We run server rooms where technicians still carry a monitor and keyboard to the cabinet that has failed.
We need a 1U rack LCD keyboard console with a built-in switch, so that one screen and keyboard serve eight computers.

1. Volume: 2,000 a year.
2. It fits a 19-inch EIA-310 cabinet and takes one unit (44.45 mm). Ears are 482.6 mm across, with M6 slots at 465.1 mm centres; their front is called the rack face here. The body behind them is at most 450 mm wide.
3. It reaches at most 570 mm behind the rack face, plugs not counted.
4. Our own rear brackets support it. Each side needs M4 threads 136, 248 and 273 mm behind the rack face and 3.5 mm clear holes at 14, 63 and 222 mm, all at mid height.
5. When stowed, nothing stands more than 25 mm in front of the rack face, so that the cabinet door shuts.
6. Mass is at most 12 kg without brackets, because one person mounts it.
7. The screen shows 1920 x 1080 and measures at least 390 mm diagonally. It comes with a full keyboard, a pointing device and direct port selection.
8. The screen opens to at least 105 degrees, clears equipment mounted above, stays at any angle, and needs at most 40 N at its front edge to lift.
9. A technician opens, stows and locks it without tools. It stays out while he types, with 80 N of forearms resting on it.
10. Each computer connects by HDMI and USB type B. There is one USB type A socket at the front. Switching must never make a computer lose its keyboard or mouse.
11. It runs on our 12 V adapter, 3 A at most, with a 5.5 x 2.1 mm barrel plug.
12. It is used indoors in the dry. Exposed metal is earthed through the rack's M4 strap, also while the console is pulled out.
13. The maker is a sheet-metal shop with assembly benches. It has no dedicated press tools for large pieces and can pay for one small injection mould.

# The design

**Dividing up one rack unit**

Height and width decide this layout, so I settle them first. I make the unit 43.6 mm high, which leaves 0.85 mm to its neighbours before paint, and 445 mm wide behind the ears.

Screen and keyboard could run on separate slides, one above the other. Two slides of the 27 mm section I want need 54 mm of height, so that fails. One drawer with the screen as its lid needs a single pair. In height, the deck's top lies at 14 mm, the keys reach 16.3 mm and the lid's face starts at 18 mm, so the shut lid clears the keys by 1.7 mm.

Across the width, each side spends 2 mm on the rail, 9.5 mm on the slide and 1.2 mm on the drawer's wall. That leaves 419.6 mm. The hinge leaf, one friction washer and the hinge arm take another 7.5 mm a side, which leaves 404.6 mm between the arms. A 15.6-inch panel would just meet the brief, but a 17.3-inch one is 398 mm wide and fits with 3.3 mm a side. I take it, with 1.1 mm toughened glass in front.

**How far the drawer must come out**

The hinge axis lies 279 mm behind the rack face. A three-quarter-extension slide, 450 mm long, moves about 337 mm. At 105 degrees the lid's top corner would then still be 25 mm behind the rack face, in the equipment above. A full-extension slide moves 450 mm. At the lid's 120 degree stop the corner is 21 mm in front of the rack face, and the handle, if left swung out, 7 mm.

I buy slides rated 30 kg a pair whose two stages lock when right out, so typing doesn't push the drawer home. A finger on each catch frees it.

**Keeping sixteen computer leads still**

If the switch sat in the drawer, eight HDMI and eight USB leads would move at every opening. I put it in a fixed case behind the drawer. Only four leads then cross: video, the screen's 12 V, a combined link for data and drawer power, and earth. Loose loops would catch in the slides, so the leads are tied to a two-link folding arm. With the drawer out, its end pivots are 490 mm apart and the links could reach about 601 mm, so they never pull straight. Their hooked ends lead the bundle round a 20 mm radius, five times the thickest lead.

The drawer ends at 322 mm, the arm folds into the next 80 mm, and a partition shields the switch behind it. The rear wall stands at 505 mm. The ports sit there in one row at 44 mm pitch.

**Holding the lid at any angle**

The lid weighs about 2.8 kg with its centre 149 mm from the axis: 27.5 N x 0.149 m = 4.1 N m. A stay would hold it only at fixed angles. I use two friction hinges. In each, disc springs press two greased bronze washers on a steel arm with 1,600 N. With two faces, friction of 0.12 and a mean radius of 6.6 mm, that gives 2.5 N m, or 5 N m for the pair.

Stiff springs would lose their force with little wear, so three opposed packs of three discs spread it over 0.54 mm. After 0.1 mm of wear the force is about 1,300 N and the pair gives 4.1 N m, which is the limit. The lock nut then has to be tightened.

**Locking and pulling**

A strip across the lid's front carries two captive M4 thumbscrews, which turn into the tapped ears and lock lid and drawer together. Its ends are only 14.5 mm high and clear a 16 mm cup washer on the rack screw by 0.6 mm. A fixed handle deep enough for fingers would stand 40 mm out, so mine folds down. The thumbscrews then stand furthest forward, at 16.7 mm.

**Sheet, hardware and bought parts**

The large pieces are DC01 steel, cut by laser and bent on a brake, which needs no tools of their own. Aluminium would save mass, but the limit doesn't force it, and its threads in a 2 mm ear would wear sooner under the thumbscrews. Rails are 2 mm, the tray 1.5 mm, drawer and covers 1.2 mm, lid sheets 1 mm. All bends have a 1 mm inside radius, and corners stay open by about 0.5 mm. Spot-welded pieces are joined before powder coating. Threads, screw lands and earth points are masked. Clinch nuts and standoffs give thin sheet its threads.

Hinge shafts and handle posts are turned and milled. The handle is 6 mm rod bent to a 10 mm radius. The one mould goes to the touchpad's frame, with 3 degrees of draft. Key films are polyester, embossed over simple tools. Panel, glass, keyboard, touchpad, display controller, slides, thumbscrews and disc springs are bought. The switch, hub, keypad and menu boards are our own.

**Putting it together**

I fit the pan's boards, keyboard and touchpad, then close the deck over them. Hinges and slides follow, then the rails. The switch case is built apart and slid in between the rails, and the cable arm joins it to the drawer. The lid lies on its arms while its leads are plugged. With the bay cover on, it is raised and screwed to the arms. Cross bar and top cover go on last.

**Check against the brief**

- Volume and tooling: tooling is met. There are no press tools for large pieces and one small mould. Whether the shop can make 2,000 a year isn't shown; laser, brake and bench hours per unit have to be worked out.
- Rack fit: met. The unit is 43.6 mm high, about 43.7 mm painted, and 445 mm wide; the ears' width and the slots' positions are to the standard.
- Depth: met, 513.5 mm over the rear earth stud.
- Rear brackets: met, with M4 threads at 136, 248 and 273 mm and 3.5 mm holes at 14, 63 and 222 mm, at mid height; the slide's web is open behind the threads. Screws must end less than 3.5 mm inside the rail, where the middle member runs. The unit can't hang from its ears alone.
- Door: met, 16.7 mm with the handle folded.
- Mass: met by estimate, about 10.3 kg, to be weighed. That is over the 9.1 kg I set as an aim in the specification, so either 1.2 kg must come off the sheets or that figure must be corrected.
- Screen and controls: met except for port selection, 1920 x 1080 and 439 mm diagonal, with 100 keys, a touchpad and a twelve-key pad. Direct port selection still needs the pad's and the switch's circuits, which aren't in the model yet.
- Opening and clearance: met. The lid opens to 120 degrees. At 105 degrees the lid and its handle stay over 80 mm in front of the rack face. At the 120 degree stop only 21 mm remain, or 7 mm with the handle out, so a deep handle on the equipment above can limit the last few degrees.
- Holding and lifting: met by calculation, (4.1 + 5) / 0.28 = 33 N at the front edge. Friction varies, so both are to be tested, as is the number of openings that wears off 0.1 mm.
- No tools: met for opening, stowing and locking. Taking out the whole unit needs a screwdriver.
- Forearms: the deck meets it by calculation; the slides are to be tested. Their catches hold the drawer out, and I check 100 N. Two 50 N loads, each 105 mm from a side, bend the deck's front edge with 5.25 N m. Its section modulus beside the touchpad is about 56 mm³, giving 94 MPa against a least yield of 140 MPa. With about 6.5 kg of drawer, the slides carry 164 N of their 294 N rating, but the forearms press well ahead of the slides' middle, so strength and sag at full reach are both to be tested.
- Ports: the openings meet it in number and type; our own boards are drawn bare. The HDMI video lanes on the switch board are still to be laid, so the picture path is to be tested.
- Keyboard and mouse always present: to be tested. Each port is to have its own emulator on the switch board.
- Supply: met by estimate, 15 W / 12 V = 1.25 A of the 3 A. The rear wall has an opening for the barrel socket.
- Dry use and earth: met by design, with leads from tray to pan and on to lid. Continuity is to be tested on each unit, also to the cable arm's links, which turn on nylon washers and need a lead if their screws don't earth them. Nothing is sealed against water.

Some weak spots remain. I estimate that about 250 N sideways on the open drawer starts to yield the slides' middle members. The brief names no sideways load, so I have to ask the buyer for one; a higher one needs stiffer slides. The tray's M3 threads have only three pitches and take 0.4 N m at most, because the slides leave no room for nuts. The cable arm's elbow sags with any play in its pivots, so each has a wave washer.

design.py (build123d, millimetres) builds the pieces and their assembly, and ends with product, the parts list, where each made piece names the folder of its shop programs. Its other words: bodies: what moves as one, the first standing still; joins: how the copies of a body hold; joints: a tree, each at 0 in the pose drawn; after: joints that move first; holds_by: the pair that keeps a setting, or hand, or load; stops: copies that meet at the end of a range; loops: pins that close a linkage; cables: drawn only; order: each copy with the way it comes from, and how far; show: about six seconds of the product at work; stands: false if it is held, hung or bolted down; mounted: what a wall, door or bench holds; flexes: a piece that bends as the hinge; carries: the load of its use; yearly: how many are made in a year; spec: the ratings, loads, sizes and flows of such a product; tools: tool points with their payload. Part 1 of 2:

FILE: design.py
"""1U rack console: 17.3 inch screen, keyboard, touchpad and an 8-port KVM switch."""
from build123d import *


# The large sheets are drawn in place, with the drawer in and the lid shut; y = 0 is the ears' front.
SIDES = (-1, 1)
X, Y, Z = Vector(1, 0, 0), Vector(0, 1, 0), Vector(0, 0, 1)
T, T_LID, T_STRIP, T_TRAY, T_RAIL, T_LEAF, WASHER_T, BEND_R = 1.2, 1, 1.5, 1.5, 2, 3, 1.5, 1  # sheet gauges
SET, LID_SET = T + BEND_R, T_LID + BEND_R  # from a bend's outside corner to the flat
SLIP, NEST, GAP = 0.3, 0.35, 0.5  # before coating: flange by flange, box in box, at corners and seams
CLINCH_HOLE, CLINCH_M4_HOLE, CLINCH_M5_HOLE, STUD_D = 4.2, 5.4, 6.4, 4
BOARD_T, BOARD_HOLE, BOARD_R = 1.6, 3.2, 1
SUNK_HEAD, SUNK_PLAY, SLIDE_SUNK_PLAY, LID_SUNK_PLAY = 2, 0.2, 0.5, 0.6  # thin countersunk screws: head and hole over the thread
GROMMET_HOLE, LID_GROMMET_HOLE = 25, 12  # the large one passes a moulded HDMI plug, 20 x 11
CABLE_R, CABLE_PITCH = 20, 4.2  # the harness: five diameters of its thickest lead, and from lead to lead

# Rack face, EIA-310
RACK_W, RACK_SCREWS, U_H, RACK_SLOT, RACK_SLOT_Z = 482.6, 465.1, 43.6, (10, 6.8), 5.95
MID = U_H / 2

# Rails and slides
RAIL_X, RAIL_FLANGE, RAIL_FRONT, RAIL_BACK, EAR_H = 222.5, 10.5, 3.5, 505, 32
RAIL_LOW, RAIL_TOP, RAIL_IN = T, U_H - T, RAIL_X - T_RAIL
RAIL_PLAIN_Y, RAIL_TAPPED_Y = (14, 63, 222), (136, 248, 273)  # for the rear brackets of the mounting kit
SLIDE_L, SLIDE_DEEP, SLIDE_HS, SLIDE_T, SLIDE_BALL, SLIDE_TRACK = 450, 9.5, (27, 21, 15), 1.2, 2.4, 6.3
SLIDE_M3 = [(40, MID), (174, MID), (365, MID)]
SLIDE_M4 = [(332, 25.5), (350, 16.5), (350, 31)]
SLIDE_DRAWER_Y, OUTER_COLLAR, INNER_COLLAR = (20, 310), 3, 3.8
CATCH_ROOT, CATCH_TIP, CATCH_W, CATCH_T, CATCH_SWING = 175, 226.5, 9, 0.8, 3  # the slide's lock-out leaf

# Rear case
CASE_FRONT, BAR_END, BAR_BACK, LIP = 324, 334, 357, 8
CASE_SCREW_X, BAR_SCREW_Y, COVER_SCREW_Y = 216.5, 329, (381, 488)
TRAY_SCREWS, TRAY_EAR = [(332, 5), (350, 5), (473, MID)], (458, 30)
PARTITION_X, PARTITION_Y, PARTITION_FOOT, PARTITION_POST, PARTITION_SCREW_X = 209, 402, 14, 3, 70
GASKET_W, TOP_GASKET_T, REAR_GASKET_T, REAR_GASKET_GAP, REAR_GASKET_Z = 3, 2.5, 1, 0.7, 38
HARNESS_X, HARNESS_Z = -180, 19
SWITCH_BOARD, SWITCH_POST = (396, 70), 10
SWITCH_AT = Vector(0, RAIL_BACK - T_TRAY - GAP - SWITCH_BOARD[1] / 2, SWITCH_POST)
SWITCH_HOLES = [(x, y) for x in (-192, -88, 0, 88, 192) for y in (-30, 11)]
PORT_XS = [44 * (i - 3.5) for i in range(8)]
HDMI_DX, USB_DX, JACK_X = -10, 11, 184
HDMI_CUT, USB_B_CUT, JACK_CUT = (16, 6.6, 2.9), (13.5, 12.5, 5.6), (10.5, 12, 5.6)  # HDMI A, USB B, barrel 5.5 x 2.1: width, height, middle over the board

# Cable arm
ARM_X, LINK_L, LINK_W, LINK_LIP, LINK_END = -150, 300, 20, 10, 25
SHOULDER_D, SHOULDER_L, SHOULDER_HEAD, SHOULDER_THREAD, PIVOT_HOLE, NYLON_T = 8, 4, (13, 2.5), 6, 8.2, 1.6
WAVE_T = 0.5  # a wave washer under each head presses its link flat on the nylon, so that the elbow doesn't droop
BRACKET_W, BRACKET_H, BRACKET_Z = 24, 18, 12
TIE_XS, TIE_Y = (60, 150, 240), 5.5

# Drawer
PAN_X, PAN_BACK, WALL_H, PAN_FLANGE = RAIL_IN - SLIDE_DEEP, 322, 36.5, 13
PAN_IN = PAN_X - T
DECK_Z, DECK_FRONT, DECK_BACK, DECK_SCREW_Y, DECK_SCREW_Z = 14, 1, 267.5, (32, 140, 250), 7
PAN_FRONT, PAN_LIP = DECK_FRONT + T + SLIP, 11
BAY_FRONT, BAY_TOP, BAY_NOTCH_X, BAY_NOTCH_Y, TAB_NOTCH_Y, TAB_GAP = 265, 41.5, 200, 290, 300, 2.5
BAY_SCREW_X, BAY_SCREW_Y = (-202, -68, 68, 202), 315
KEYBOARD_AT, KEYBOARD_WINDOW = Vector(-19, 169, 0), (346, 138)
KEYBOARD_HOLES, KEYBOARD_INSERT = [(x, y) for x in (-160, 160) for y in (-58, 58)], 5
KEY_PITCH, KEY_ROW, KEY_FN_ROW, KEY_GAP, KEY_TOP, KEY_WELL, KEY_TRAVEL = 18.5, 18.7, 12.4, 0.9, 16.3, 11.5, 2
KEYS_LEFT, KEYS_BACK = -167.5, 50  # from the keyboard's middle
KEY_ROWS = [[1.25] + [1] * 12 + [2], [1.75] + [1] * 12, [2] + [1] * 12, [1.5] + [1] * 11 + [2.75], [1] * 4 + [5.1] + [1] * 3]
MAIN_KEYS = sum(KEY_ROWS[0])
TOUCH_AT, TOUCH_FRAME, TOUCH_WINDOW, TOUCH_OPEN = Vector(-67, 48, DECK_Z), (82, 77), (71, 68), (65, 62)
TOUCH_RISE, TOUCH_SINK, TOUCH_LAND, TOUCH_POST = 1.5, 1, 0.8, 8
TOUCH_BUTTON, TOUCH_BUTTONS = (30, 11), [(-16, -25), (16, -25)]
TOUCH_HOLES = [(x, y) for x in (-43, 43) for y in (-25, 25)]
FILM_T, EMBOSS, PILLOW, PANEL_POST = 0.26, 0.6, 0.15, 5  # the thinnest polyester that can be formed
KEYPAD_AT, KEYPAD_FILM, KEYPAD_PLATE = Vector(181, 168.5, DECK_Z - T), (36, 137), (46, 153)
KEYPAD_KEYS, KEYPAD_KEY_D = [(x, 14.5 - 15 * row) for x in (-6, 6) for row in range(6)], 10.5
KEYPAD_DIGIT, DIGIT_WINDOW = (0, 45), (14, 16)  # behind the tinted film
KEYPAD_WINDOW = ((0, -23), (22, 93))  # middle and size: the film spans it freely, so that a key takes 3 to 4 N
KEYPAD_BOARD = (42, 152)
KEYPAD_HOLES = [(x, y) for x in (-15.5, 15.5) for y in (-53, -8, 58)]
USB_X, USB_CUT, USB_Z, USB_NOTCH = -171, (13.5, 5.8), 7.6, (16.5, 3.5)  # USB A, 12.5 x 5.1
HUB_BOARD, HUB_T, HUB_POST = (64, 60), 1, 3
HUB_AT, HUB_HOLES = Vector(-167, PAN_FRONT + 1.7 + HUB_BOARD[1] / 2, HUB_POST), [(x, y) for x in (-27, 27) for y in (-23, 25)]
VIDEO_BOARD, VIDEO_POST = (100, 40), 6
VIDEO_AT, VIDEO_HOLES = Vector(-50, 288, VIDEO_POST), [(x, y) for x in (-46, 46) for y in (-16, 16)]

# Lid
LID_FACE, LID_TOP, LID_BACK, LID_OPEN, LID_MOST = 18, 42, 261, 106.5, 120
ARM_OUT, ARM_PLAY = PAN_IN - T_LEAF - WASHER_T, 0.1  # the hinge arm's outer face, and from there to the bezel's flange
BEZEL_X = ARM_OUT + ARM_PLAY + T_LID
LID_X, LID_MID = BEZEL_X + NEST + T_LID, (LID_FACE + LID_TOP) / 2
LID_SCREW_Y = (27, 139, 244)
TAB_LEFT, TAB_RIGHT, TAB_BACK = 32, 163, 293
TAB_X = (TAB_LEFT + TAB_RIGHT) / 2
LID_BAR = (163, 15)
SCREEN, SCREEN_Y = (387, 218.5), 135.5
PANEL, PANEL_T, PANE_T, TAPE_T, SEAL_T = (398, 233), 6, 1.1, 0.5, 2  # 17.3 inch panel
PANEL_LUGS, PANEL_LUG_T, LID_POST, LID_POST_BORE = [(x, y) for x in (-188, 188) for y in (-119.5, 119.5)], 0.8, 14, 6.5
PANEL_AT, TAPE_WINDOW = Vector(0, SCREEN_Y, LID_TOP - LID_POST - PANEL_T), (SCREEN[0] + 1, SCREEN[1] + 1)
MENU_AT, MENU_FILM, MENU_PLATE, MENU_BOARD = Vector(TAB_X, 274, LID_FACE + T_LID), (113, 23.5), (125, 33), (116, 27)
MENU_KEYS, MENU_KEY_D = [(-40.5 + 15 * i, 2) for i in range(5)] + [(40.5, 2)], 11
MENU_HOLES, MENU_WINDOW = [(-54, 0), (-3, -9.5), (54, 0)], ((0, 2.2), (99, 14.4))
BUMPER_D, BUMPER_X, BUMPER_Y = 10, 196, 10
STRIP_X, STRIP_TAB = 221, 14.5
HANDLE_D, HANDLE_SPAN, HANDLE_REACH, HANDLE_R, HANDLE_TAIL, HANDLE_Z, HANDLE_FOLD, HANDLE_LEAN = 6, 100, 26, 10, 3, 31, 101, 10
POST_D, POST_H, POST_PIN_Z, POST_SLOT, POST_SLOT_Z, PIN_D, PIN_FREE, PIN_L = 14, 14.5, 10, 6.2, 8.6, 2, 2.3, 12
POST_SLOT_END, HANDLE_EYE = 3.9, 2.05  # the slot is shut behind the leg; the pin is tighter in the post than in the eye
HANDLE_CHAMFER, POST_CHAMFER, SHAFT_CHAMFER = 1, 0.3, 0.7
FERRULE_HOLE, FERRULE_H, KNOB_D, KNOB_LOW, KNOB_LIP, KNOB_TOP, THUMB_TURNS = 6.35, 12, 12, 8, 9, 18, 4

# Friction hinges, inside
AXIS_Y, AXIS_Z = 279, 32
HUB_R, ARM_L, ARM_EDGES, ARM_NECK, LUG = 8.5, 148, (-11.5, 3.5), 14, (17, 7)
LEAF_YS, LEAF_ZS, LEAF_SCREWS = (-10, 25), (-24, 8), [(-5, -19.5), (20.5, -19.5), (20.5, 3.5)]
STOP_R, STOP_D, STOP_L, STOP_PRESS = 15, 6, 8, 0.03
STOP_AT = tuple(Vector(STOP_R, -STOP_D / 2).rotate(Axis.Z, -LID_MOST))[:2]
BORE, JOURNAL, FLATS, KEY_PLAY, SHAFT_HEAD, SHAFT_THREAD, SHAFT_L = 10, 9.85, 7, 0.25, (12, 1.1), 6, 26.5
WASHER_D, DISC_T, DISC_CONE, NESTED, PACKS = 16, 0.7, 0.12, 3, 3  # opposed packs of nested discs: 1600 N over 0.54 of travel
STACK, PACK_H = 2 * T_LEAF + 2 * WASHER_T, NESTED * DISC_T + DISC_CONE  # leaf, washer, arm, washer
SPRING_TOP = STACK + PACKS * PACK_H
JOURNAL_L, THREAD_FROM = STACK - 0.4, STACK + 6.5

# Earth points
STUD_L, TOOTHED_T, TERMINAL_T, TERMINAL_L, TERMINAL_D, CLIP_T = 10, 0.5, 0.8, 12, 4.2, 1.2


def at(point, normal):
    return Location(Plane(point, z_dir=normal))


def deeper(places, depth, flip=False):
    return [p * Pos(0, 0, -depth) * Rot(180 * flip, 0, 0) for p in places]


def sideways(x, spots, sides=SIDES, facing=1):
    return [at((s * x, y, z), s * facing * X) for s in sides for y, z in spots]


def grid(origin, spots, z):
    return [Pos(origin.X + x, origin.Y + y, z) for x, y in spots]


# Seats of screws, standoffs and grommets: z points out of the work
OPEN = Pos(0, AXIS_Y, AXIS_Z) * Rot(-LID_OPEN, 0, 0) * Pos(0, -AXIS_Y, -AXIS_Z)
BAR_SEATS = [Pos(s * CASE_SCREW_X, BAR_SCREW_Y, U_H) for s in SIDES]
COVER_SEATS = [Pos(s * CASE_SCREW_X, y, U_H) for s in SIDES for y in COVER_SCREW_Y]
CASE_SEATS = sorted(BAR_SEATS + COVER_SEATS, key=lambda p: p.position.X)
PARTITION_SEATS = [Pos(s * PARTITION_SCREW_X, PARTITION_Y + T - 9, U_H) for s in SIDES]
BRACKET_SEATS = sideways(RAIL_X, [(y, MID) for y in RAIL_TAPPED_Y])
TRAY_SEATS = sideways(RAIL_X, TRAY_SCREWS)
DRAWER_SEATS = sideways(PAN_IN, [(y, MID) for y in SLIDE_DRAWER_Y], facing=-1)
DECK_SEATS = sideways(PAN_X, [(y, DECK_SCREW_Z) for y in DECK_SCREW_Y])
LEAF_SEATS = sideways(PAN_X, [(AXIS_Y + y, AXIS_Z + z) for y, z in LEAF_SCREWS])
BAY_SEATS = [Pos(x, BAY_SCREW_Y, BAY_TOP) for x in BAY_SCREW_X]
SHELL_SEATS = sideways(LID_X, [(LID_SCREW_Y[0], LID_MID)])
ARM_SEATS = sideways(LID_X, [(y, LID_MID) for y in LID_SCREW_Y[1:]])
POST_SEATS = [Pos(s * HANDLE_SPAN / 2, -T_STRIP, HANDLE_Z) * Rot(90, 0, 0) for s in SIDES]
THUMB_SEATS = [Pos(s * RACK_SCREWS / 2, -T_STRIP, MID) * Rot(90, 0, 0) for s in SIDES]
SHAFT_SEATS = [Location(Plane((s * PAN_IN, AXIS_Y, AXIS_Z), x_dir=Y, z_dir=-s * X)) for s in SIDES]
SWITCH_POSTS, HUB_POSTS = grid(SWITCH_AT, SWITCH_HOLES, 0), grid(HUB_AT, HUB_HOLES, 0)
VIDEO_POSTS, TOUCH_POSTS = grid(VIDEO_AT, VIDEO_HOLES, 0), grid(TOUCH_AT, TOUCH_HOLES, 0)
KEYBOARD_SEATS = deeper(grid(KEYBOARD_AT, KEYBOARD_HOLES, 0), 0, flip=True)
LID_POSTS = deeper(grid(PANEL_AT, PANEL_LUGS, LID_TOP), 0, flip=True)
CLIP_SEAT = at((200, RAIL_BACK, 28), Y)  # holds the supply's cord
PARTITION_GROMMET, PAN_GROMMET = at((HARNESS_X, PARTITION_Y, HARNESS_Z), -Y), at((HARNESS_X, PAN_BACK, HARNESS_Z), Y)
LID_GROMMET = at((TAB_LEFT, AXIS_Y, AXIS_Z - 1), -X)  # by the axis, so that the cables only twist
KEYPAD, MENU = Pos(KEYPAD_AT), OPEN * Pos(MENU_AT) * Rot(180, 0, 0)

# Earth studs, each with its sheet's gauge and the ways its ring terminals point; the rear one takes the rack's strap
REAR_STUD, TRAY_STUD, PAN_STUD = at((-195, RAIL_BACK - T_TRAY, MID), Y), Pos(-205, 380), Pos(ARM_X, 301)
LID_STUD = Pos(TAB_X, 285, LID_TOP) * Rot(180, 0, 0)
EARTH = [(REAR_STUD, T_TRAY, []), (TRAY_STUD, T_TRAY, [0]), (PAN_STUD, T, [180, 0]), (OPEN * LID_STUD, T_LID, [180])]
TERMINALS = [p * Pos(0, 0, t + TOOTHED_T + i * TERMINAL_T) * Rot(0, 0, way) for p, t, ways in EARTH for i, way in enumerate(ways)]

# The cable arm's three pivots, each at the foot of its washer
PIVOT_CASE = Vector(ARM_X, PARTITION_Y - CABLE_R, BRACKET_Z)
PIVOT_DRAWER = Vector(ARM_X, PAN_BACK + CABLE_R, BRACKET_Z + NYLON_T + T_TRAY)
PIVOT_ELBOW = PIVOT_DRAWER + Vector(LINK_L, CABLE_R, 0)
INNER_LINK, OUTER_LINK = Pos(PIVOT_CASE + NYLON_T * Z), Pos(PIVOT_DRAWER + NYLON_T * Z)


def block(xs, ys, zs):
    """A box between its limits, as a feature to add or subtract."""
    return Solid.make_box(*(abs(b - a) for a, b in (xs, ys, zs)), Plane((min(xs), min(ys), min(zs))))


def flange(start, end, out, up, leg, t=T):
    """A square bend and its leg. start to end is the outside corner; the sheet runs `out` to it, the leg stands `up`."""
    run, back = Vector(end) - Vector(start), t + BEND_R
    with BuildPart() as bent:
        with BuildSketch(Plane(start, x_dir=out, z_dir=out.cross(up))):
            with Locations((-back, back)):
                Circle(back)
                Circle(BEND_R, mode=Mode.SUBTRACT)
                Rectangle(back, back, align=(Align.MIN, Align.MAX), mode=Mode.INTERSECT)
            with Locations((0, back)):
                Rectangle(t, leg - back, align=(Align.MAX, Align.MIN))
        extrude(amount=run.length, dir=run.normalized())
    return bent.part


def holes(places, d, depth=3):
    with Locations(*places):
        Hole(d / 2, depth)


def sunk_holes(places, thread, depth=3, play=SUNK_PLAY):
    with Locations(*places):
        CounterSinkHole((thread + play) / 2, (thread + SUNK_HEAD) / 2, depth, 90)


def edges_at(builder, axis, *points):
    """The edges along an axis that lie nearest to these points."""
    return [builder.edges().filter_by(axis).sort_by_distance(p)[0] for p in points]


# ---- Frame
def make_right_rail():
    back, inner, ear_x = T_RAIL + BEND_R, RAIL_X - RAIL_FLANGE, RACK_W / 2
    with BuildPart() as rail:
        add(block((RAIL_IN, RAIL_X), (RAIL_FRONT, RAIL_BACK), (RAIL_LOW + back, RAIL_TOP - back)))
        add(block((RAIL_IN, RAIL_X), (CASE_FRONT, RAIL_BACK), (RAIL_LOW, MID)))  # the tray is the lower flange here
        add(flange((RAIL_X, RAIL_FRONT, RAIL_TOP), (RAIL_X, RAIL_BACK - BEND_R, RAIL_TOP), Z, -X, RAIL_FLANGE, T_RAIL))
        add(flange((RAIL_X, RAIL_FRONT, RAIL_LOW), (RAIL_X, CASE_FRONT - T_RAIL, RAIL_LOW), -Z, -X, RAIL_FLANGE, T_RAIL))
        add(block((RAIL_IN, RAIL_X), (CASE_FRONT - T_RAIL, CASE_FRONT), (0, RAIL_LOW + back + 1)), mode=Mode.SUBTRACT)
        # Ear, with the EIA-310 slot for an M6 screw and the thumbscrew's thread; its back is flat for any post
        add(block((RAIL_IN, RAIL_X), (back, RAIL_FRONT), (RAIL_LOW + back, EAR_H)))
        add(flange((RAIL_IN, 0, RAIL_LOW + back), (RAIL_IN, 0, EAR_H), -Y, X, ear_x - RAIL_IN, T_RAIL))
        add(block((RAIL_X + T_RAIL, ear_x), (0, T_RAIL), (0, MID)))
        fillet(edges_at(rail, Axis.Y, (ear_x, 1, 0), (ear_x, 1, EAR_H)), 2.5)
        fillet(edges_at(rail, Axis.Z, (inner, RAIL_FRONT, RAIL_TOP), (inner, RAIL_FRONT, RAIL_LOW)), 3)
        with BuildSketch(Plane.XZ):
            with Locations((RACK_SCREWS / 2, RACK_SLOT_Z)):
                SlotOverall(*RACK_SLOT)
        extrude(amount=-T_RAIL, mode=Mode.SUBTRACT)
        holes(deeper(THUMB_SEATS[1:], T_STRIP), 4)
        holes(BRACKET_SEATS[3:], CLINCH_M4_HOLE)
        holes(sideways(RAIL_X, [(y, MID) for y in RAIL_PLAIN_Y], [1]), 3.5)
        holes(deeper(CASE_SEATS[3:], T), CLINCH_HOLE)
        sunk_holes(TRAY_SEATS[3:], 3, T_RAIL)
        sunk_holes(sideways(RAIL_X, SLIDE_M3, [1]), 3, T_RAIL, SLIDE_SUNK_PLAY)
        sunk_holes(sideways(RAIL_X, SLIDE_M4, [1]), 4, T_RAIL, SLIDE_SUNK_PLAY)
    return rail.part


def make_left_rail():
    return mirror(make_right_rail(), Plane.YZ)


def make_rear_tray():
    back, board_top = T_TRAY + BEND_R, SWITCH_POST + BOARD_T
    flat_x, flat_y = RAIL_IN - back, RAIL_BACK - back
    with BuildPart() as tray:
        add(block((-flat_x, flat_x), (CASE_FRONT, flat_y), (0, T_TRAY)))
        add(flange((GAP - flat_x, RAIL_BACK, 0), (flat_x - GAP, RAIL_BACK, 0), Y, Z, RAIL_TOP - T_RAIL - SLIP, T_TRAY))
        for s in SIDES:
            add(flange((s * RAIL_IN, CASE_FRONT, 0), (s * RAIL_IN, flat_y - GAP, 0), s * X, Z, LIP, T_TRAY))
            add(block((s * RAIL_IN, s * (RAIL_IN - T_TRAY)), (TRAY_EAR[0], flat_y - GAP), (LIP, TRAY_EAR[1])))
        with BuildSketch(Plane.XZ.offset(-RAIL_BACK)):  # ports
            for xs, (w, h, z) in (([x + HDMI_DX for x in PORT_XS], HDMI_CUT), ([x + USB_DX for x in PORT_XS], USB_B_CUT), ([JACK_X], JACK_CUT)):
                with Locations(*[(x, board_top + z) for x in xs]):
                    RectangleRounded(w, h, 0.6)
        extrude(amount=T_TRAY, mode=Mode.SUBTRACT)
        holes(deeper(TRAY_SEATS, T_RAIL), 3, T_TRAY)  # tapped, three pitches, 0.4 N m at most: the slides leave no room for nuts
        holes(SWITCH_POSTS, CLINCH_HOLE)
        holes([REAR_STUD, TRAY_STUD], STUD_D)
        holes([CLIP_SEAT], CLINCH_M4_HOLE)
    return tray.part

def make_partition():  # shields the switch from the cable arm's bay
    flat_x, low, top, back = PARTITION_X - SET, T_TRAY + SET, RAIL_TOP - PARTITION_POST + T, RAIL_BACK - T_TRAY - GAP
    with BuildPart() as wall:
        add(block((-flat_x, flat_x), (PARTITION_Y, PARTITION_Y + T), (low, top - SET)))
        for z, out in ((T_TRAY, -Z), (top, Z)):
            add(flange((GAP - flat_x, PARTITION_Y + T, z), (flat_x - GAP, PARTITION_Y + T, z), out, -Y, PARTITION_FOOT))
        for s in SIDES:
            add(flange((s * PARTITION_X, PARTITION_Y, low + GAP), (s * PARTITION_X, PARTITION_Y, top - SET - GAP), s * X, Y, back - PARTITION_Y))
            add(block((s * PARTITION_X, s * (PARTITION_X - T)), (PARTITION_Y + SET + 1, back), (MID, RAIL_TOP - SLIP)))
        holes([PARTITION_GROMMET], GROMMET_HOLE)
        holes(deeper(PARTITION_SEATS, T + PARTITION_POST), CLINCH_HOLE)
    return wall.part


def make_cross_bar():
    half, zs = RAIL_X - RAIL_FLANGE - GAP, (RAIL_TOP, U_H)
    with BuildPart() as bar:
        add(block((-half, half), (CASE_FRONT, BAR_BACK - SET), zs))
        add(block((-RAIL_X, RAIL_X), (CASE_FRONT, BAR_END), zs))
        fillet(edges_at(bar, Axis.Z, *[(s * RAIL_X, CASE_FRONT, U_H) for s in SIDES]), 2)
        add(flange((-half, BAR_BACK, U_H), (half, BAR_BACK, U_H), Y, -Z, LIP))
        holes([Pos(s * half, BAR_END, U_H) for s in SIDES], 2.5)  # corner reliefs
        sunk_holes(BAR_SEATS, 3)
    return bar.part


def make_top_cover():
    half, zs, rear = RAIL_X - RAIL_FLANGE - SLIP, (RAIL_TOP, U_H), RAIL_BACK + REAR_GASKET_GAP + T
    with BuildPart() as cover:
        add(block((-RAIL_X, RAIL_X), (BAR_END + SLIP, rear - SET), zs))
        add(block((-half, half), (BAR_END, BAR_BACK + SLIP), zs), mode=Mode.SUBTRACT)
        add(flange((-RAIL_X, rear, U_H), (RAIL_X, rear, U_H), Y, -Z, LIP))
        sunk_holes(COVER_SEATS + PARTITION_SEATS, 3)
    return cover.part


def make_arm_bracket():
    with BuildPart() as bracket:
        add(block((-BRACKET_W / 2, BRACKET_W / 2), (-LINK_W / 2, CABLE_R - T_TRAY - BEND_R), (-T_TRAY, 0)))
        fillet(bracket.edges().filter_by(Axis.Z).group_by(Axis.Y)[0], 4)
        add(flange((-BRACKET_W / 2, CABLE_R, -T_TRAY), (BRACKET_W / 2, CABLE_R, -T_TRAY), Y, Z, BRACKET_H, T_TRAY))
        Hole(CLINCH_M5_HOLE / 2)
    return bracket.part


def arm_link(side, elbow_hole):  # the two links' hooked ends lead the harness round a half circle
    straight, edge = LINK_L - CABLE_R, side * (LINK_W / 2 + T_TRAY + BEND_R + 1)
    with BuildPart() as link:
        with BuildSketch():
            with BuildLine() as middle:
                Line((0, 0), (straight, 0))
                TangentArc((straight, 0), (LINK_L, -side * CABLE_R), tangent=(1, 0))
            SlotArc(middle.wire(), LINK_W)
            with Locations(*[(x, s * TIE_Y) for x in TIE_XS for s in SIDES]):
                SlotOverall(7, 2.5, mode=Mode.SUBTRACT)  # for cable ties
        extrude(amount=T_TRAY)
        add(block((LINK_END, LINK_L - LINK_END), (side * LINK_W / 2, side * (LINK_W / 2 + 1)), (0, T_TRAY)))
        add(flange((LINK_END, edge, 0), (LINK_L - LINK_END, edge, 0), side * Y, Z, LINK_LIP, T_TRAY))
        holes([Pos()], PIVOT_HOLE)
        holes([Pos(LINK_L, -side * CABLE_R)], elbow_hole)
    return link.part


def make_inner_link():
    return arm_link(1, CLINCH_M5_HOLE)


def make_outer_link():
    return arm_link(-1, PIVOT_HOLE)


# ---- Drawer
def make_pan():
    flat_x, flat_y, front, top = PAN_X - SET, PAN_BACK - SET, PAN_FRONT + SET, BAY_TOP - T
    half = flat_x - GAP
    with BuildPart() as pan:
        add(block((-flat_x, flat_x), (front, flat_y), (0, T)))
        for s in SIDES:
            add(flange((s * PAN_X, front + GAP, 0), (s * PAN_X, flat_y - GAP, 0), s * X, Z, WALL_H))
            add(block((s * PAN_IN, s * PAN_X), (PAN_FRONT, front + GAP), (SET + 1, WALL_H)))
            add(block((s * PAN_IN, s * PAN_X), (BAY_FRONT + SET, flat_y - GAP), (WALL_H, top)))
        fillet(edges_at(pan, Axis.X, *[(s * PAN_X, PAN_FRONT, WALL_H) for s in SIDES]), 2)
        # The lip stiffens the floor's front edge
        add(flange((GAP - half, PAN_FRONT, 0), (half - GAP, PAN_FRONT, 0), -Y, Z, PAN_LIP))
        add(block((USB_X - USB_NOTCH[0] / 2, USB_X + USB_NOTCH[0] / 2), (0, front), (USB_NOTCH[1], PAN_LIP)), mode=Mode.SUBTRACT)
        add(flange((-half, PAN_BACK, 0), (half, PAN_BACK, 0), Y, Z, top - SET))
        add(flange((-half, PAN_BACK, top), (half, PAN_BACK, top), Z, -Y, PAN_FLANGE))
        sunk_holes(DECK_SEATS + LEAF_SEATS + KEYBOARD_SEATS, 3, T)
        holes(DRAWER_SEATS, 4.3)
        holes([PAN_STUD], STUD_D)
        holes(SHAFT_SEATS, SHAFT_HEAD[0] + 1)
        holes([PAN_GROMMET], GROMMET_HOLE)
        holes(HUB_POSTS + VIDEO_POSTS + TOUCH_POSTS + BAY_SEATS, CLINCH_HOLE)
    return pan.part


def make_deck():
    side = PAN_IN - NEST
    flat_x = side - SET
    with BuildPart() as deck:
        add(block((-flat_x, flat_x), (DECK_FRONT + SET, DECK_BACK - SET), (DECK_Z - T, DECK_Z)))
        add(flange((GAP - flat_x, DECK_BACK, DECK_Z), (flat_x - GAP, DECK_BACK, DECK_Z), Y, -Z, LIP))
        add(flange((GAP - flat_x, DECK_FRONT, DECK_Z), (flat_x - GAP, DECK_FRONT, DECK_Z), -Y, -Z, DECK_Z - GAP))
        for s in SIDES:
            add(flange((s * side, DECK_FRONT + SET + GAP, DECK_Z), (s * side, BAY_FRONT, DECK_Z), s * X, -Z, DECK_Z - SET - SLIP))
        with BuildSketch(Plane.XY.offset(DECK_Z)):
            for middle, (w, h), r in ((KEYBOARD_AT, KEYBOARD_WINDOW, 2.5), (TOUCH_AT, TOUCH_WINDOW, 3), (KEYPAD_AT, KEYPAD_FILM, 0.6)):
                with Locations((middle.X, middle.Y)):
                    RectangleRounded(w, h, r)
        extrude(amount=-T, mode=Mode.SUBTRACT)
        with BuildSketch(Plane.XZ):
            with Locations((USB_X, USB_Z)):
                RectangleRounded(*USB_CUT, 0.6)
        extrude(amount=-DECK_FRONT - T, mode=Mode.SUBTRACT)
        holes(DECK_SEATS, CLINCH_HOLE)
    return deck.part


def make_bay_cover():
    half, zs, front = PAN_X - GAP, (BAY_TOP - T, BAY_TOP), BAY_FRONT + SET
    with BuildPart() as cover:
        add(block((-half, half), (BAY_NOTCH_Y, PAN_BACK), zs))
        fillet(cover.edges().filter_by(Axis.Z), 3)
        add(block((-BAY_NOTCH_X, BAY_NOTCH_X), (front, BAY_NOTCH_Y), zs))
        add(block((TAB_LEFT - TAB_GAP, TAB_RIGHT + TAB_GAP), (front, TAB_NOTCH_Y), zs), mode=Mode.SUBTRACT)
        for left, right in ((-BAY_NOTCH_X, TAB_LEFT - TAB_GAP), (TAB_RIGHT + TAB_GAP, BAY_NOTCH_X)):
            add(flange((left, BAY_FRONT, BAY_TOP), (right, BAY_FRONT, BAY_TOP), -Y, -Z, BAY_TOP - DECK_Z - SLIP))
        sunk_holes(BAY_SEATS, 3)
    return cover.part


def key_plate(size, posts, *windows):  # carries a film in front and its board behind
    with BuildPart() as plate:
        with BuildSketch():
            RectangleRounded(*size, 2)
            with Locations(*posts):
                Circle(CLINCH_HOLE / 2, mode=Mode.SUBTRACT)
            for middle, (w, h) in windows:
                with Locations(middle):
                    RectangleRounded(w, h, 1, mode=Mode.SUBTRACT)
        extrude(amount=-T)
    return plate.part


def key_film(size, keys, d, solid=False):
    """A film whose keys have a raised rim and stand clear of their switches; solid gives the shape under it."""
    top = 0 if solid else FILM_T
    rim = [(0, 0), (0, PILLOW), (d / 2 - 1.8, PILLOW), (d / 2 - 1.2, EMBOSS), (d / 2 - 0.6, EMBOSS), (d / 2, 0)]
    with BuildPart() as ring:
        with BuildSketch(Plane.XZ):
            Polygon(*rim[::-1], align=None)
        revolve()
    with BuildPart() as film:
        with BuildSketch(Plane.XY.offset(top)):
            RectangleRounded(size[0] - 2 * NEST, size[1] - 2 * NEST, 0.6)
        extrude(amount=-5 if solid else -FILM_T)
        with Locations(*[(x, y, top) for x, y in keys]):
            add(ring.part)
        if not solid:
            with Locations(*keys):
                add(ring.part, mode=Mode.SUBTRACT)
    return film.part


def make_keypad_plate():
    return key_plate(KEYPAD_PLATE, KEYPAD_HOLES, KEYPAD_WINDOW, (KEYPAD_DIGIT, DIGIT_WINDOW))


def make_keypad_film():
    return key_film(KEYPAD_FILM, KEYPAD_KEYS, KEYPAD_KEY_D)


def make_menu_plate():
    return key_plate(MENU_PLATE, MENU_HOLES, MENU_WINDOW)


def make_menu_film():
    return key_film(MENU_FILM, MENU_KEYS, MENU_KEY_D)


def make_touchpad_frame():
    with BuildPart() as frame:
        with BuildSketch():
            RectangleRounded(*TOUCH_FRAME, 5)
        extrude(amount=TOUCH_RISE, taper=3)
        fillet(frame.edges().group_by(Axis.Z)[-1], 0.8)
        with BuildSketch():  # locates it in the deck
            RectangleRounded(TOUCH_WINDOW[0] - 2 * GAP, TOUCH_WINDOW[1] - 2 * GAP, 2.5)
        extrude(amount=-TOUCH_SINK, taper=3)
        fillet(frame.faces().filter_by(Plane.XY).sort_by(Axis.Z)[1].inner_wires()[0].edges(), GAP)
        with BuildSketch(Plane.XY.offset(-TOUCH_SINK)):
            RectangleRounded(TOUCH_OPEN[0] + 0.1, TOUCH_OPEN[1] + 0.1, 1.05)
        with BuildSketch(Plane.XY.offset(TOUCH_LAND - TOUCH_SINK)):
            RectangleRounded(*TOUCH_OPEN, 1)
        with BuildSketch(Plane.XY.offset(TOUCH_RISE)):
            RectangleRounded(TOUCH_OPEN[0] + 5, TOUCH_OPEN[1] + 5, 3.5)
        loft(ruled=True, mode=Mode.SUBTRACT)
    return frame.part


# ---- Lid
def make_bezel():
    flat_x, front, zs, deep = BEZEL_X - LID_SET, T_LID + NEST, (LID_FACE, LID_FACE + T_LID), LID_TOP - LID_FACE - SLIP
    flat_y, arm_x = LID_BACK - LID_SET, ARM_OUT - T_LEAF - GAP
    with BuildPart() as bezel:
        add(block((-flat_x, flat_x), (front + LID_SET, flat_y), zs))
        add(block((TAB_LEFT, TAB_RIGHT), (flat_y, TAB_BACK - LID_SET), zs))
        add(flange((GAP - flat_x, front, LID_FACE), (flat_x - GAP, front, LID_FACE), -Y, Z, LIP, T_LID))
        for s in SIDES:
            add(flange((s * BEZEL_X, front + LID_SET + GAP, LID_FACE), (s * BEZEL_X, flat_y - GAP, LID_FACE), s * X, Z, deep - LID_SET, T_LID))
        for left, right, y in ((-arm_x, TAB_LEFT - T, LID_BACK), (TAB_LEFT, TAB_RIGHT, TAB_BACK), (TAB_RIGHT + T, arm_x, LID_BACK)):
            add(flange((left, y, LID_FACE), (right, y, LID_FACE), Y, Z, deep - T_LID, T_LID))
        with BuildSketch(Plane.XY.offset(LID_FACE)):
            with Locations((TAB_LEFT - T / 2, flat_y), (TAB_RIGHT + T / 2, flat_y)):  # bend reliefs
                SlotOverall(LID_SET + T, T, rotation=90)
            with Locations((0, SCREEN_Y)):
                RectangleRounded(*SCREEN, 0.6)
            with Locations((MENU_AT.X, MENU_AT.Y)):
                RectangleRounded(*MENU_FILM, 0.8)
        extrude(amount=T_LID, mode=Mode.SUBTRACT)
        holes(SHELL_SEATS, CLINCH_HOLE)
        holes(ARM_SEATS, 3.4)
    return bezel.part


def make_lid_bar():  # carries the bezel's rear flange on across the tab
    with BuildPart() as bar:
        with BuildSketch(Plane.XZ):
            RectangleRounded(*LID_BAR, 2, align=(Align.CENTER, Align.MIN))
        extrude(amount=T_RAIL)
    return bar.part


def make_lid_shell():
    flat_x, zs, leg = LID_X - LID_SET, (LID_TOP - T_LID, LID_TOP), LID_TOP - LID_FACE - LID_SET
    with BuildPart() as shell:
        add(block((-flat_x, flat_x), (LID_SET, LID_BACK), zs))
        add(block((TAB_LEFT + LID_SET, TAB_RIGHT - LID_SET), (LID_BACK, TAB_BACK), zs))
        add(flange((GAP - flat_x, 0, LID_TOP), (flat_x - GAP, 0, LID_TOP), -Y, -Z, leg, T_LID))
        for s, tab_x in zip(SIDES, (TAB_LEFT, TAB_RIGHT)):
            add(flange((s * LID_X, LID_SET + GAP, LID_TOP), (s * LID_X, LID_BACK, LID_TOP), s * X, -Z, leg, T_LID))
            add(flange((tab_x, LID_BACK + 2, LID_TOP), (tab_x, TAB_BACK - T_LID - GAP, LID_TOP), s * X, -Z, leg, T_LID))
        sunk_holes(SHELL_SEATS + ARM_SEATS, 3, T_LID, LID_SUNK_PLAY)
        holes(deeper(POST_SEATS, T_STRIP), 4.5)
        holes(LID_POSTS, CLINCH_HOLE)
        holes([LID_STUD], STUD_D)
        holes([LID_GROMMET], LID_GROMMET_HOLE)
        add(block((TAB_LEFT, TAB_LEFT + T_LID), (AXIS_Y - 2, AXIS_Y + 2), (LID_FACE, AXIS_Z)), mode=Mode.SUBTRACT)  # cables go in here with their plugs on
    return shell.part


def foam_frame(t):
    with BuildPart() as foam:
        with BuildSketch():
            RectangleRounded(*PANEL, 1)
            RectangleRounded(*TAPE_WINDOW, 1, mode=Mode.SUBTRACT)
        extrude(amount=t)
    return foam.part


def make_pane_tape():
    return foam_frame(TAPE_T)


def make_panel_seal():  # stuck to the panel's metal rim; the pane squeezes it to 1.4
    return foam_frame(SEAL_T)


def make_front_strip():
    with BuildPart() as strip:
        with BuildSketch(Plane.XZ):
            with Locations((0, MID)):
                Rectangle(2 * STRIP_X, U_H)
                Rectangle(RACK_W, STRIP_TAB)  # the ends clear cup washers of 16 on the rack screws
            fillet(vertices(), 2)
        extrude(amount=T_STRIP)
        holes(POST_SEATS, 4.5)
        holes(THUMB_SEATS, FERRULE_HOLE)
    return strip.part


def make_handle():
    half = HANDLE_SPAN / 2
    with BuildPart() as handle:
        with BuildLine(Plane.XZ):
            FilletPolyline((-half, -HANDLE_TAIL), (-half, HANDLE_REACH), (half, HANDLE_REACH), (half, -HANDLE_TAIL), radius=HANDLE_R)
        with BuildSketch(Plane((-half, 0, -HANDLE_TAIL))):
            Circle(HANDLE_D / 2)
        sweep()
        chamfer(handle.edges().group_by(Axis.Z)[0], HANDLE_CHAMFER)
        holes([at((0, 0, 0), X)], HANDLE_EYE, HANDLE_SPAN)
    return handle.part


def make_handle_post():
    with BuildPart() as post:
        Cylinder(POST_D / 2, POST_H, align=(Align.CENTER, Align.CENTER, Align.MIN))
        chamfer(post.edges().filter_by(GeomType.CIRCLE), POST_CHAMFER)
        with BuildSketch(Plane.XZ.offset(-POST_SLOT_END)):
            with Locations((0, POST_H)):
                SlotCenterToCenter(2 * (POST_H - POST_SLOT_Z), POST_SLOT, rotation=90)
        extrude(amount=POST_D, mode=Mode.SUBTRACT)
        holes([Pos()], 4, POST_SLOT_Z)
        holes([at((0, 0, POST_PIN_Z), X)], PIN_D, POST_D)
    return post.part


# ---- Hinges: the flat pieces lie in y, z about the axis
def keyed_hole():
    with BuildSketch() as hole:
        Circle((JOURNAL + KEY_PLAY) / 2)
        Rectangle(FLATS + KEY_PLAY, WASHER_D, mode=Mode.INTERSECT)
    return hole.sketch


def make_hinge_leaf():
    with BuildPart() as leaf:
        with BuildSketch(Plane.YZ):
            with Locations((sum(LEAF_YS) / 2, sum(LEAF_ZS) / 2)):
                RectangleRounded(LEAF_YS[1] - LEAF_YS[0], LEAF_ZS[1] - LEAF_ZS[0], 4)
            add(keyed_hole(), mode=Mode.SUBTRACT)
            with Locations(STOP_AT):
                Circle(STOP_D)
                Circle((STOP_D - STOP_PRESS) / 2, mode=Mode.SUBTRACT)
            with Locations(*LEAF_SCREWS):
                Circle(1.5, mode=Mode.SUBTRACT)
        extrude(amount=T_LEAF / 2, both=True)
    return leaf.part

def make_hinge_arm():
    low, high = ARM_EDGES
    with BuildPart() as arm:
        with BuildSketch(Plane.YZ):
            Polygon((0, high), (-ARM_L, high), (-ARM_L, low), (-ARM_NECK - 4, low), (-ARM_NECK, 1 - HUB_R), (0, 1 - HUB_R), align=None)
            fillet(vertices().group_by(Axis.X)[0], 3)
            Circle(HUB_R)
            Rectangle(*LUG, align=Align.MIN)  # meets the stop pin
            Circle(BORE / 2, mode=Mode.SUBTRACT)
            with Locations(*[(y - AXIS_Y, LID_MID - AXIS_Z) for y in LID_SCREW_Y[1:]]):
                Circle(1.5, mode=Mode.SUBTRACT)
        extrude(amount=T_LEAF / 2, both=True)
    return arm.part


def make_hinge_shaft():
    up = (Align.CENTER, Align.CENTER, Align.MIN)
    with BuildPart() as shaft:
        Cylinder(JOURNAL / 2, JOURNAL_L, align=up)
        Box(FLATS, BORE, JOURNAL_L, align=up, mode=Mode.INTERSECT)
        Cylinder(SHAFT_THREAD / 2, SHAFT_L, align=up)
        chamfer(shaft.edges().sort_by(Axis.Z)[-1], SHAFT_CHAMFER)
        Cylinder(SHAFT_HEAD[0] / 2, SHAFT_HEAD[1], align=(Align.CENTER, Align.CENTER, Align.MAX))
    return shaft.part


def make_friction_washer():
    with BuildPart() as washer:
        with BuildSketch():
            Circle(WASHER_D / 2)
            add(keyed_hole(), mode=Mode.SUBTRACT)
        extrude(amount=WASHER_T)
    return washer.part


# ---- Circuit boards
def bare_board(size, mounts, t=BOARD_T):
    with BuildPart() as board:
        with BuildSketch():
            RectangleRounded(*size, BOARD_R)
            with Locations(*mounts):
                Circle(BOARD_HOLE / 2, mode=Mode.SUBTRACT)
        extrude(amount=t)
    return board.part


def make_switch_board():  # its HDMI video lanes are not laid
    return bare_board(SWITCH_BOARD, SWITCH_HOLES)


def make_hub_board():
    return bare_board(HUB_BOARD, HUB_HOLES, HUB_T)


def make_keypad_board():
    return bare_board(KEYPAD_BOARD, KEYPAD_HOLES)


def make_menu_board():
    return bare_board(MENU_BOARD, MENU_HOLES)


# ---- Bought units
def slide_member(height, web, lip, turned, front, back):
    """A channel along y; x runs from the back of the outer member toward the drawer."""
    way = 1 if lip > web else -1
    with BuildPart() as member:
        add(block((web, lip), (front, back), (-height / 2, height / 2)))
        fillet(member.edges().filter_by(Axis.Y).group_by(Axis.X)[0 if way > 0 else -1], 1.5 * SLIDE_T)
        half = height / 2 - SLIDE_T
        add(block((web + way * SLIDE_T, lip - way * SLIDE_T), (front, back), (-half, half)), mode=Mode.SUBTRACT)
        add(block((web + way * SLIDE_T, lip), (front, back), (turned - half, half - turned)), mode=Mode.SUBTRACT)
    return member.part


def ball_rows(outer, inner, y):
    return [at((SLIDE_TRACK, y, s * (outer + inner - 2 * SLIDE_T) / 4), Y) for s in SIDES]


def collars(places, thread, length):
    with Locations(*places):
        Cylinder(thread / 2 + 0.8, length, align=(Align.CENTER, Align.CENTER, Align.MIN))
        Hole(thread / 2, length)


def make_slide_outer(side):
    with BuildPart() as member:
        add(slide_member(SLIDE_HS[0], 0, SLIDE_DEEP - 1, 0.8, GAP, SLIDE_L))
        holes(ball_rows(*SLIDE_HS[:2], 0), SLIDE_BALL + 0.1, SLIDE_L)
        add(block((0, SLIDE_DEEP - 2), (SLIDE_L - SLIDE_T, SLIDE_L), (-5, 5)))  # the stop at the back
        for thread, spots in ((3, SLIDE_M3), (4, SLIDE_M4)):
            collars([at((0, y, side * (MID - z)), X) for y, z in spots], thread, OUTER_COLLAR)
        for d, ys in ((9, RAIL_TAPPED_Y), (7, RAIL_PLAIN_Y)):  # room for the rear brackets' nuts, rivets and screw tips
            holes([at((0, y, 0), X) for y in ys], d)
    return member.part


def make_slide_middle():
    with BuildPart() as member:
        add(slide_member(SLIDE_HS[1], OUTER_COLLAR + GAP, SLIDE_DEEP - 0.8, 0.8, 2, SLIDE_L - SLIDE_T))
        with Locations(*ball_rows(*SLIDE_HS[:2], 0.74 * SLIDE_L), *ball_rows(*SLIDE_HS[1:], 0.26 * SLIDE_L)):
            Cylinder(SLIDE_BALL / 2, 0.44 * SLIDE_L)
    return member.part


def make_slide_inner():
    with BuildPart() as member:
        add(slide_member(SLIDE_HS[2], SLIDE_DEEP, 5, 0, GAP, SLIDE_L - SLIDE_T))
        holes(ball_rows(*SLIDE_HS[1:], 0), SLIDE_BALL + 0.1, SLIDE_L)
        add(block((3, SLIDE_DEEP), (GAP, GAP + SLIDE_T), (-SLIDE_HS[2] / 2 + 1.5, SLIDE_HS[2] / 2 - 1.5)))  # the end stop
        collars([at((SLIDE_DEEP, y, 0), -X) for y in SLIDE_DRAWER_Y], 4, INNER_COLLAR)
    return member.part


def make_slide_catch():  # pressed aside; right out, its tip springs in front of the middle member, and a finger frees it
    foot, crest = SLIDE_DEEP - SLIDE_T, OUTER_COLLAR + GAP + SLIDE_T + 0.1
    with BuildPart() as catch:
        with BuildSketch():
            with BuildLine() as leaf:
                Polyline((foot - CATCH_T, CATCH_ROOT), (foot - CATCH_T, CATCH_TIP - 26), (crest, CATCH_TIP - 16), (crest, CATCH_TIP), (foot - CATCH_T, CATCH_TIP))
                offset(amount=CATCH_T, side=Side.RIGHT, kind=Kind.INTERSECTION)
            make_face()
        extrude(amount=CATCH_W / 2, both=True)
    return catch.part


def key_cells():
    """Left, back, width and depth of each key but Enter; widths in key pitches."""
    cells = [(i * MAIN_KEYS / 17, 0, MAIN_KEYS / 17, KEY_FN_ROW) for i in range(17)]
    for row, widths in enumerate(KEY_ROWS):
        cells += [(sum(widths[:i]), KEY_FN_ROW + row * KEY_ROW, w, KEY_ROW) for i, w in enumerate(widths)]
    arrows, back = sum(KEY_ROWS[-1]), KEY_FN_ROW + 4 * KEY_ROW
    w, h = (MAIN_KEYS - arrows) / 3, (6 * 19 - back) / 2
    cells += [(arrows + w, back, w, h)] + [(arrows + i * w, back + h, w, h) for i in range(3)]
    cells += [(MAIN_KEYS + i, 19 * row, 1, 19) for row in range(5) for i in range(3)]
    return cells + [(MAIN_KEYS, 5 * 19, 1, 19), (MAIN_KEYS + 1, 5 * 19, 2, 19)]


def key_outline(cells, gap):
    with BuildSketch() as outline:
        for left, back, w, h in cells:
            with Locations((KEYS_LEFT + (left + w / 2) * KEY_PITCH, KEYS_BACK - back - h / 2)):
                Rectangle(w * KEY_PITCH - gap, h - gap)
    return outline.sketch


ENTER = [(MAIN_KEYS - 1.5, KEY_FN_ROW + KEY_ROW, 1.5, KEY_ROW), (MAIN_KEYS - 1.25, KEY_FN_ROW + KEY_ROW, 1.25, 2 * KEY_ROW)]
ENTER_STEM = (KEYS_LEFT + (MAIN_KEYS - 0.625) * KEY_PITCH, KEYS_BACK - KEY_FN_ROW - 2 * KEY_ROW, KEY_WELL)


def make_keyboard():
    w, h = KEYBOARD_WINDOW
    with BuildPart() as keyboard:
        add(block((-w / 2 - 3, w / 2 + 3), (-h / 2 - 3, h / 2 + 3), (T, DECK_Z - T - GAP)))  # the rim under the deck
        holes(grid(Vector(), KEYBOARD_HOLES, T), 3, KEYBOARD_INSERT)
        with BuildSketch(Plane.XY.offset(DECK_Z - T - GAP)):
            RectangleRounded(w - GAP, h - GAP, 2.5)
        extrude(amount=T + GAP - 0.3)
        chamfer(keyboard.edges().group_by(Axis.Z)[-1], 0.5)
        extrude(key_outline(key_cells() + ENTER, -0.4).moved(Pos(0, 0, KEY_WELL)), 5, dir=Z, mode=Mode.SUBTRACT)
        caps = key_outline(key_cells(), KEY_GAP).moved(Pos(0, 0, KEY_WELL))
        extrude(caps, KEY_TOP - KEY_WELL, dir=Z)
        chamfer(keyboard.edges().group_by(Axis.Z)[-1], 0.7)
        holes([Pos(ENTER_STEM)], 6.2, 5)
        holes([Pos(115 + 11 * i, KEYS_BACK + 7, DECK_Z) for i in range(3)], 1.5, 1)  # lock lamps
    return keyboard.part


def make_enter_key():
    with BuildPart() as key:
        extrude(key_outline(ENTER, KEY_GAP).moved(Pos(0, 0, KEY_TOP)), KEY_TOP - KEY_WELL - KEY_TRAVEL, dir=-Z)
        chamfer(key.edges().group_by(Axis.Z)[-1], 0.7)
        with Locations(ENTER_STEM):
            Cylinder(3, 2 * KEY_TRAVEL + 1)
    return key.part


def make_touchpad():
    top = DECK_Z - TOUCH_SINK - SLIP - TOUCH_POST
    with BuildPart() as pad:
        add(bare_board((96, 68), TOUCH_HOLES))
        add(block((-TOUCH_OPEN[0] / 2 - 1.5, TOUCH_OPEN[0] / 2 + 1.5), (-TOUCH_OPEN[1] / 2 - 1.5, TOUCH_OPEN[1] / 2 + 1.5), (BOARD_T, top)))
        with BuildSketch(Plane.XY.offset(top)):
            with Locations(*TOUCH_BUTTONS):
                RectangleRounded(TOUCH_BUTTON[0] + GAP, TOUCH_BUTTON[1] + GAP, 1.7)
        extrude(amount=-2, mode=Mode.SUBTRACT)
    return pad.part


def make_touchpad_button():
    with BuildPart() as button:
        with BuildSketch():
            RectangleRounded(*TOUCH_BUTTON, 1.5)
        extrude(amount=-2.3)
        fillet(button.edges().group_by(Axis.Z)[-1], 0.4)
    return button.part


def make_video_controller():
    with BuildPart() as unit:
        add(bare_board(VIDEO_BOARD, VIDEO_HOLES))
        for xs, ys, h in (((-50, -39), (-7.5, 7.5), 6), ((-30, -22), (13, 19), 6), ((-7, 7), (-7, 7), 1.5), ((34, 42), (-10, 10), 4)):  # HDMI A facing left, 12 V, scaler, panel output
            add(block(xs, ys, (BOARD_T, BOARD_T + h)))
    return unit.part


def make_pane():
    with BuildPart() as pane:
        Box(*PANEL, PANE_T, align=(Align.CENTER, Align.CENTER, Align.MIN))
    return pane.part


def make_display_panel():
    with BuildPart() as panel:
        Box(*PANEL, PANEL_T, align=(Align.CENTER, Align.CENTER, Align.MIN))
        with BuildSketch(Plane.XY.offset(PANEL_T)):  # its frame's lugs
            with Locations(*PANEL_LUGS):
                RectangleRounded(10, 8, 1)
                Circle(BOARD_HOLE / 2, mode=Mode.SUBTRACT)
        extrude(amount=-PANEL_LUG_T)
    return panel.part


def turned(*profile):
    with BuildPart() as piece:
        with BuildSketch(Plane.XZ):
            Polygon(*profile, align=None)
        revolve()
    return piece.part


def screw(top, *profile):
    """A turned outline with a cross recess in its head."""
    with BuildPart() as piece:
        add(turned(*profile))
        with BuildSketch(Plane.XY.offset(top)):
            Rectangle(2.6, 0.6)
            Rectangle(0.6, 2.6)
        extrude(amount=-0.9, mode=Mode.SUBTRACT)
    return piece.part


def make_sunk_screw(d, length):
    return screw(0, (0, 0), (0, -length), (d / 2 - 0.3, -length), (d / 2, 0.3 - length), (d / 2, -SUNK_HEAD / 2), ((d + SUNK_HEAD) / 2, 0))


def make_pan_screw(d, length, head, high):
    return screw(high, (0, high), (0, -length), (d / 2 - 0.35, -length), (d / 2, 0.35 - length), (d / 2, 0), (head / 2, 0), (head / 2, 0.45 * high), (0.29 * head, high))


def socket_screw(top, flats, *profile):
    with BuildPart() as piece:
        add(turned(*profile))
        with BuildSketch(Plane.XY.offset(top)):
            RegularPolygon(flats / 2, 6, major_radius=False)
        extrude(amount=-0.7 * flats, mode=Mode.SUBTRACT)
    return piece.part


def make_low_screw():
    return socket_screw(0.9, 2, (0, 0.9), (0, -5), (1.7, -5), (2, -4.7), (2, 0), (4, 0), (4, 0.6), (3.7, 0.9))


def make_shoulder_screw():
    r, head, top = SHOULDER_D / 2, SHOULDER_HEAD[0] / 2, SHOULDER_L + SHOULDER_HEAD[1]
    return socket_screw(top, 4, (0, top), (0, -SHOULDER_THREAD), (2.5, -SHOULDER_THREAD), (2.5, 0), (r, 0), (r, SHOULDER_L), (head, SHOULDER_L), (head, top))


def make_stud():
    r = STUD_D / 2
    return turned((0, 0), (r, 0), (r, STUD_L - 0.5), (r - 0.5, STUD_L), (0, STUD_L))


def make_blind_standoff():
    r, floor = CLINCH_HOLE / 2, LID_POST - LID_POST_BORE
    return turned((0, 0), (r, 0), (r, LID_POST), (1.5, LID_POST), (1.5, floor), (0, floor))


def make_toothed_washer():
    with BuildPart() as washer:
        with BuildSketch():
            Circle(4)
            Circle(2.15, mode=Mode.SUBTRACT)
            with PolarLocations(4, 8):
                Rectangle(2, 1.2, mode=Mode.SUBTRACT)
        extrude(amount=TOOTHED_T)
    return washer.part


def make_ring_terminal():
    with BuildPart() as terminal:
        with BuildSketch():
            Circle(4)
            Rectangle(TERMINAL_L, 3, align=(Align.MIN, Align.CENTER))
            Circle(2.15, mode=Mode.SUBTRACT)
        extrude(amount=TERMINAL_T)
        with BuildSketch(Plane.YZ.offset(TERMINAL_L)):  # the crimped barrel
            with Locations((0, TERMINAL_D / 2 + 0.1)):
                Circle(TERMINAL_D / 2)
                Circle(TERMINAL_D / 2 - TERMINAL_T, mode=Mode.SUBTRACT)
        extrude(amount=-5)
    return terminal.part


def make_cord_clip():  # as its screw shuts it
    with BuildPart() as clip:
        with BuildSketch(Plane.XZ):
            with Locations((-2, CLIP_T)):
                Rectangle(14, 2 * CLIP_T)
            with Locations((-10, 2 + CLIP_T)):
                Circle(2 + CLIP_T)
                Circle(2, mode=Mode.SUBTRACT)
        extrude(amount=5, both=True)
        Hole(2.2)
    return clip.part


def make_gasket(half, t):  # at its free height
    with BuildPart() as gasket:
        Box(2 * half, GASKET_W, t, align=(Align.CENTER, Align.CENTER, Align.MIN))
        fillet(gasket.edges().filter_by(Axis.X).group_by(Axis.Z)[-1], t / 3)
    return gasket.part


def make_ring(bore, outside, length):
    return turned((bore / 2, 0), (outside / 2, 0), (outside / 2, length), (bore / 2, length))


def make_clinch_nut(d, shank, body, high):
    return turned((d / 2, -0.9), (shank / 2, -0.9), (shank / 2, 0), (body / 2, 0), (body / 2, high), (d / 2, high))


def make_nut(d, flats, hexagon, collar=0):
    with BuildPart() as nut:
        with BuildSketch():
            RegularPolygon(flats / 2, 6, major_radius=False)
        extrude(amount=hexagon)
        if collar:
            add(turned((0, hexagon), (0.47 * flats, hexagon), (0.4 * flats, hexagon + collar), (0, hexagon + collar)))
        Hole(d / 2)
    return nut.part
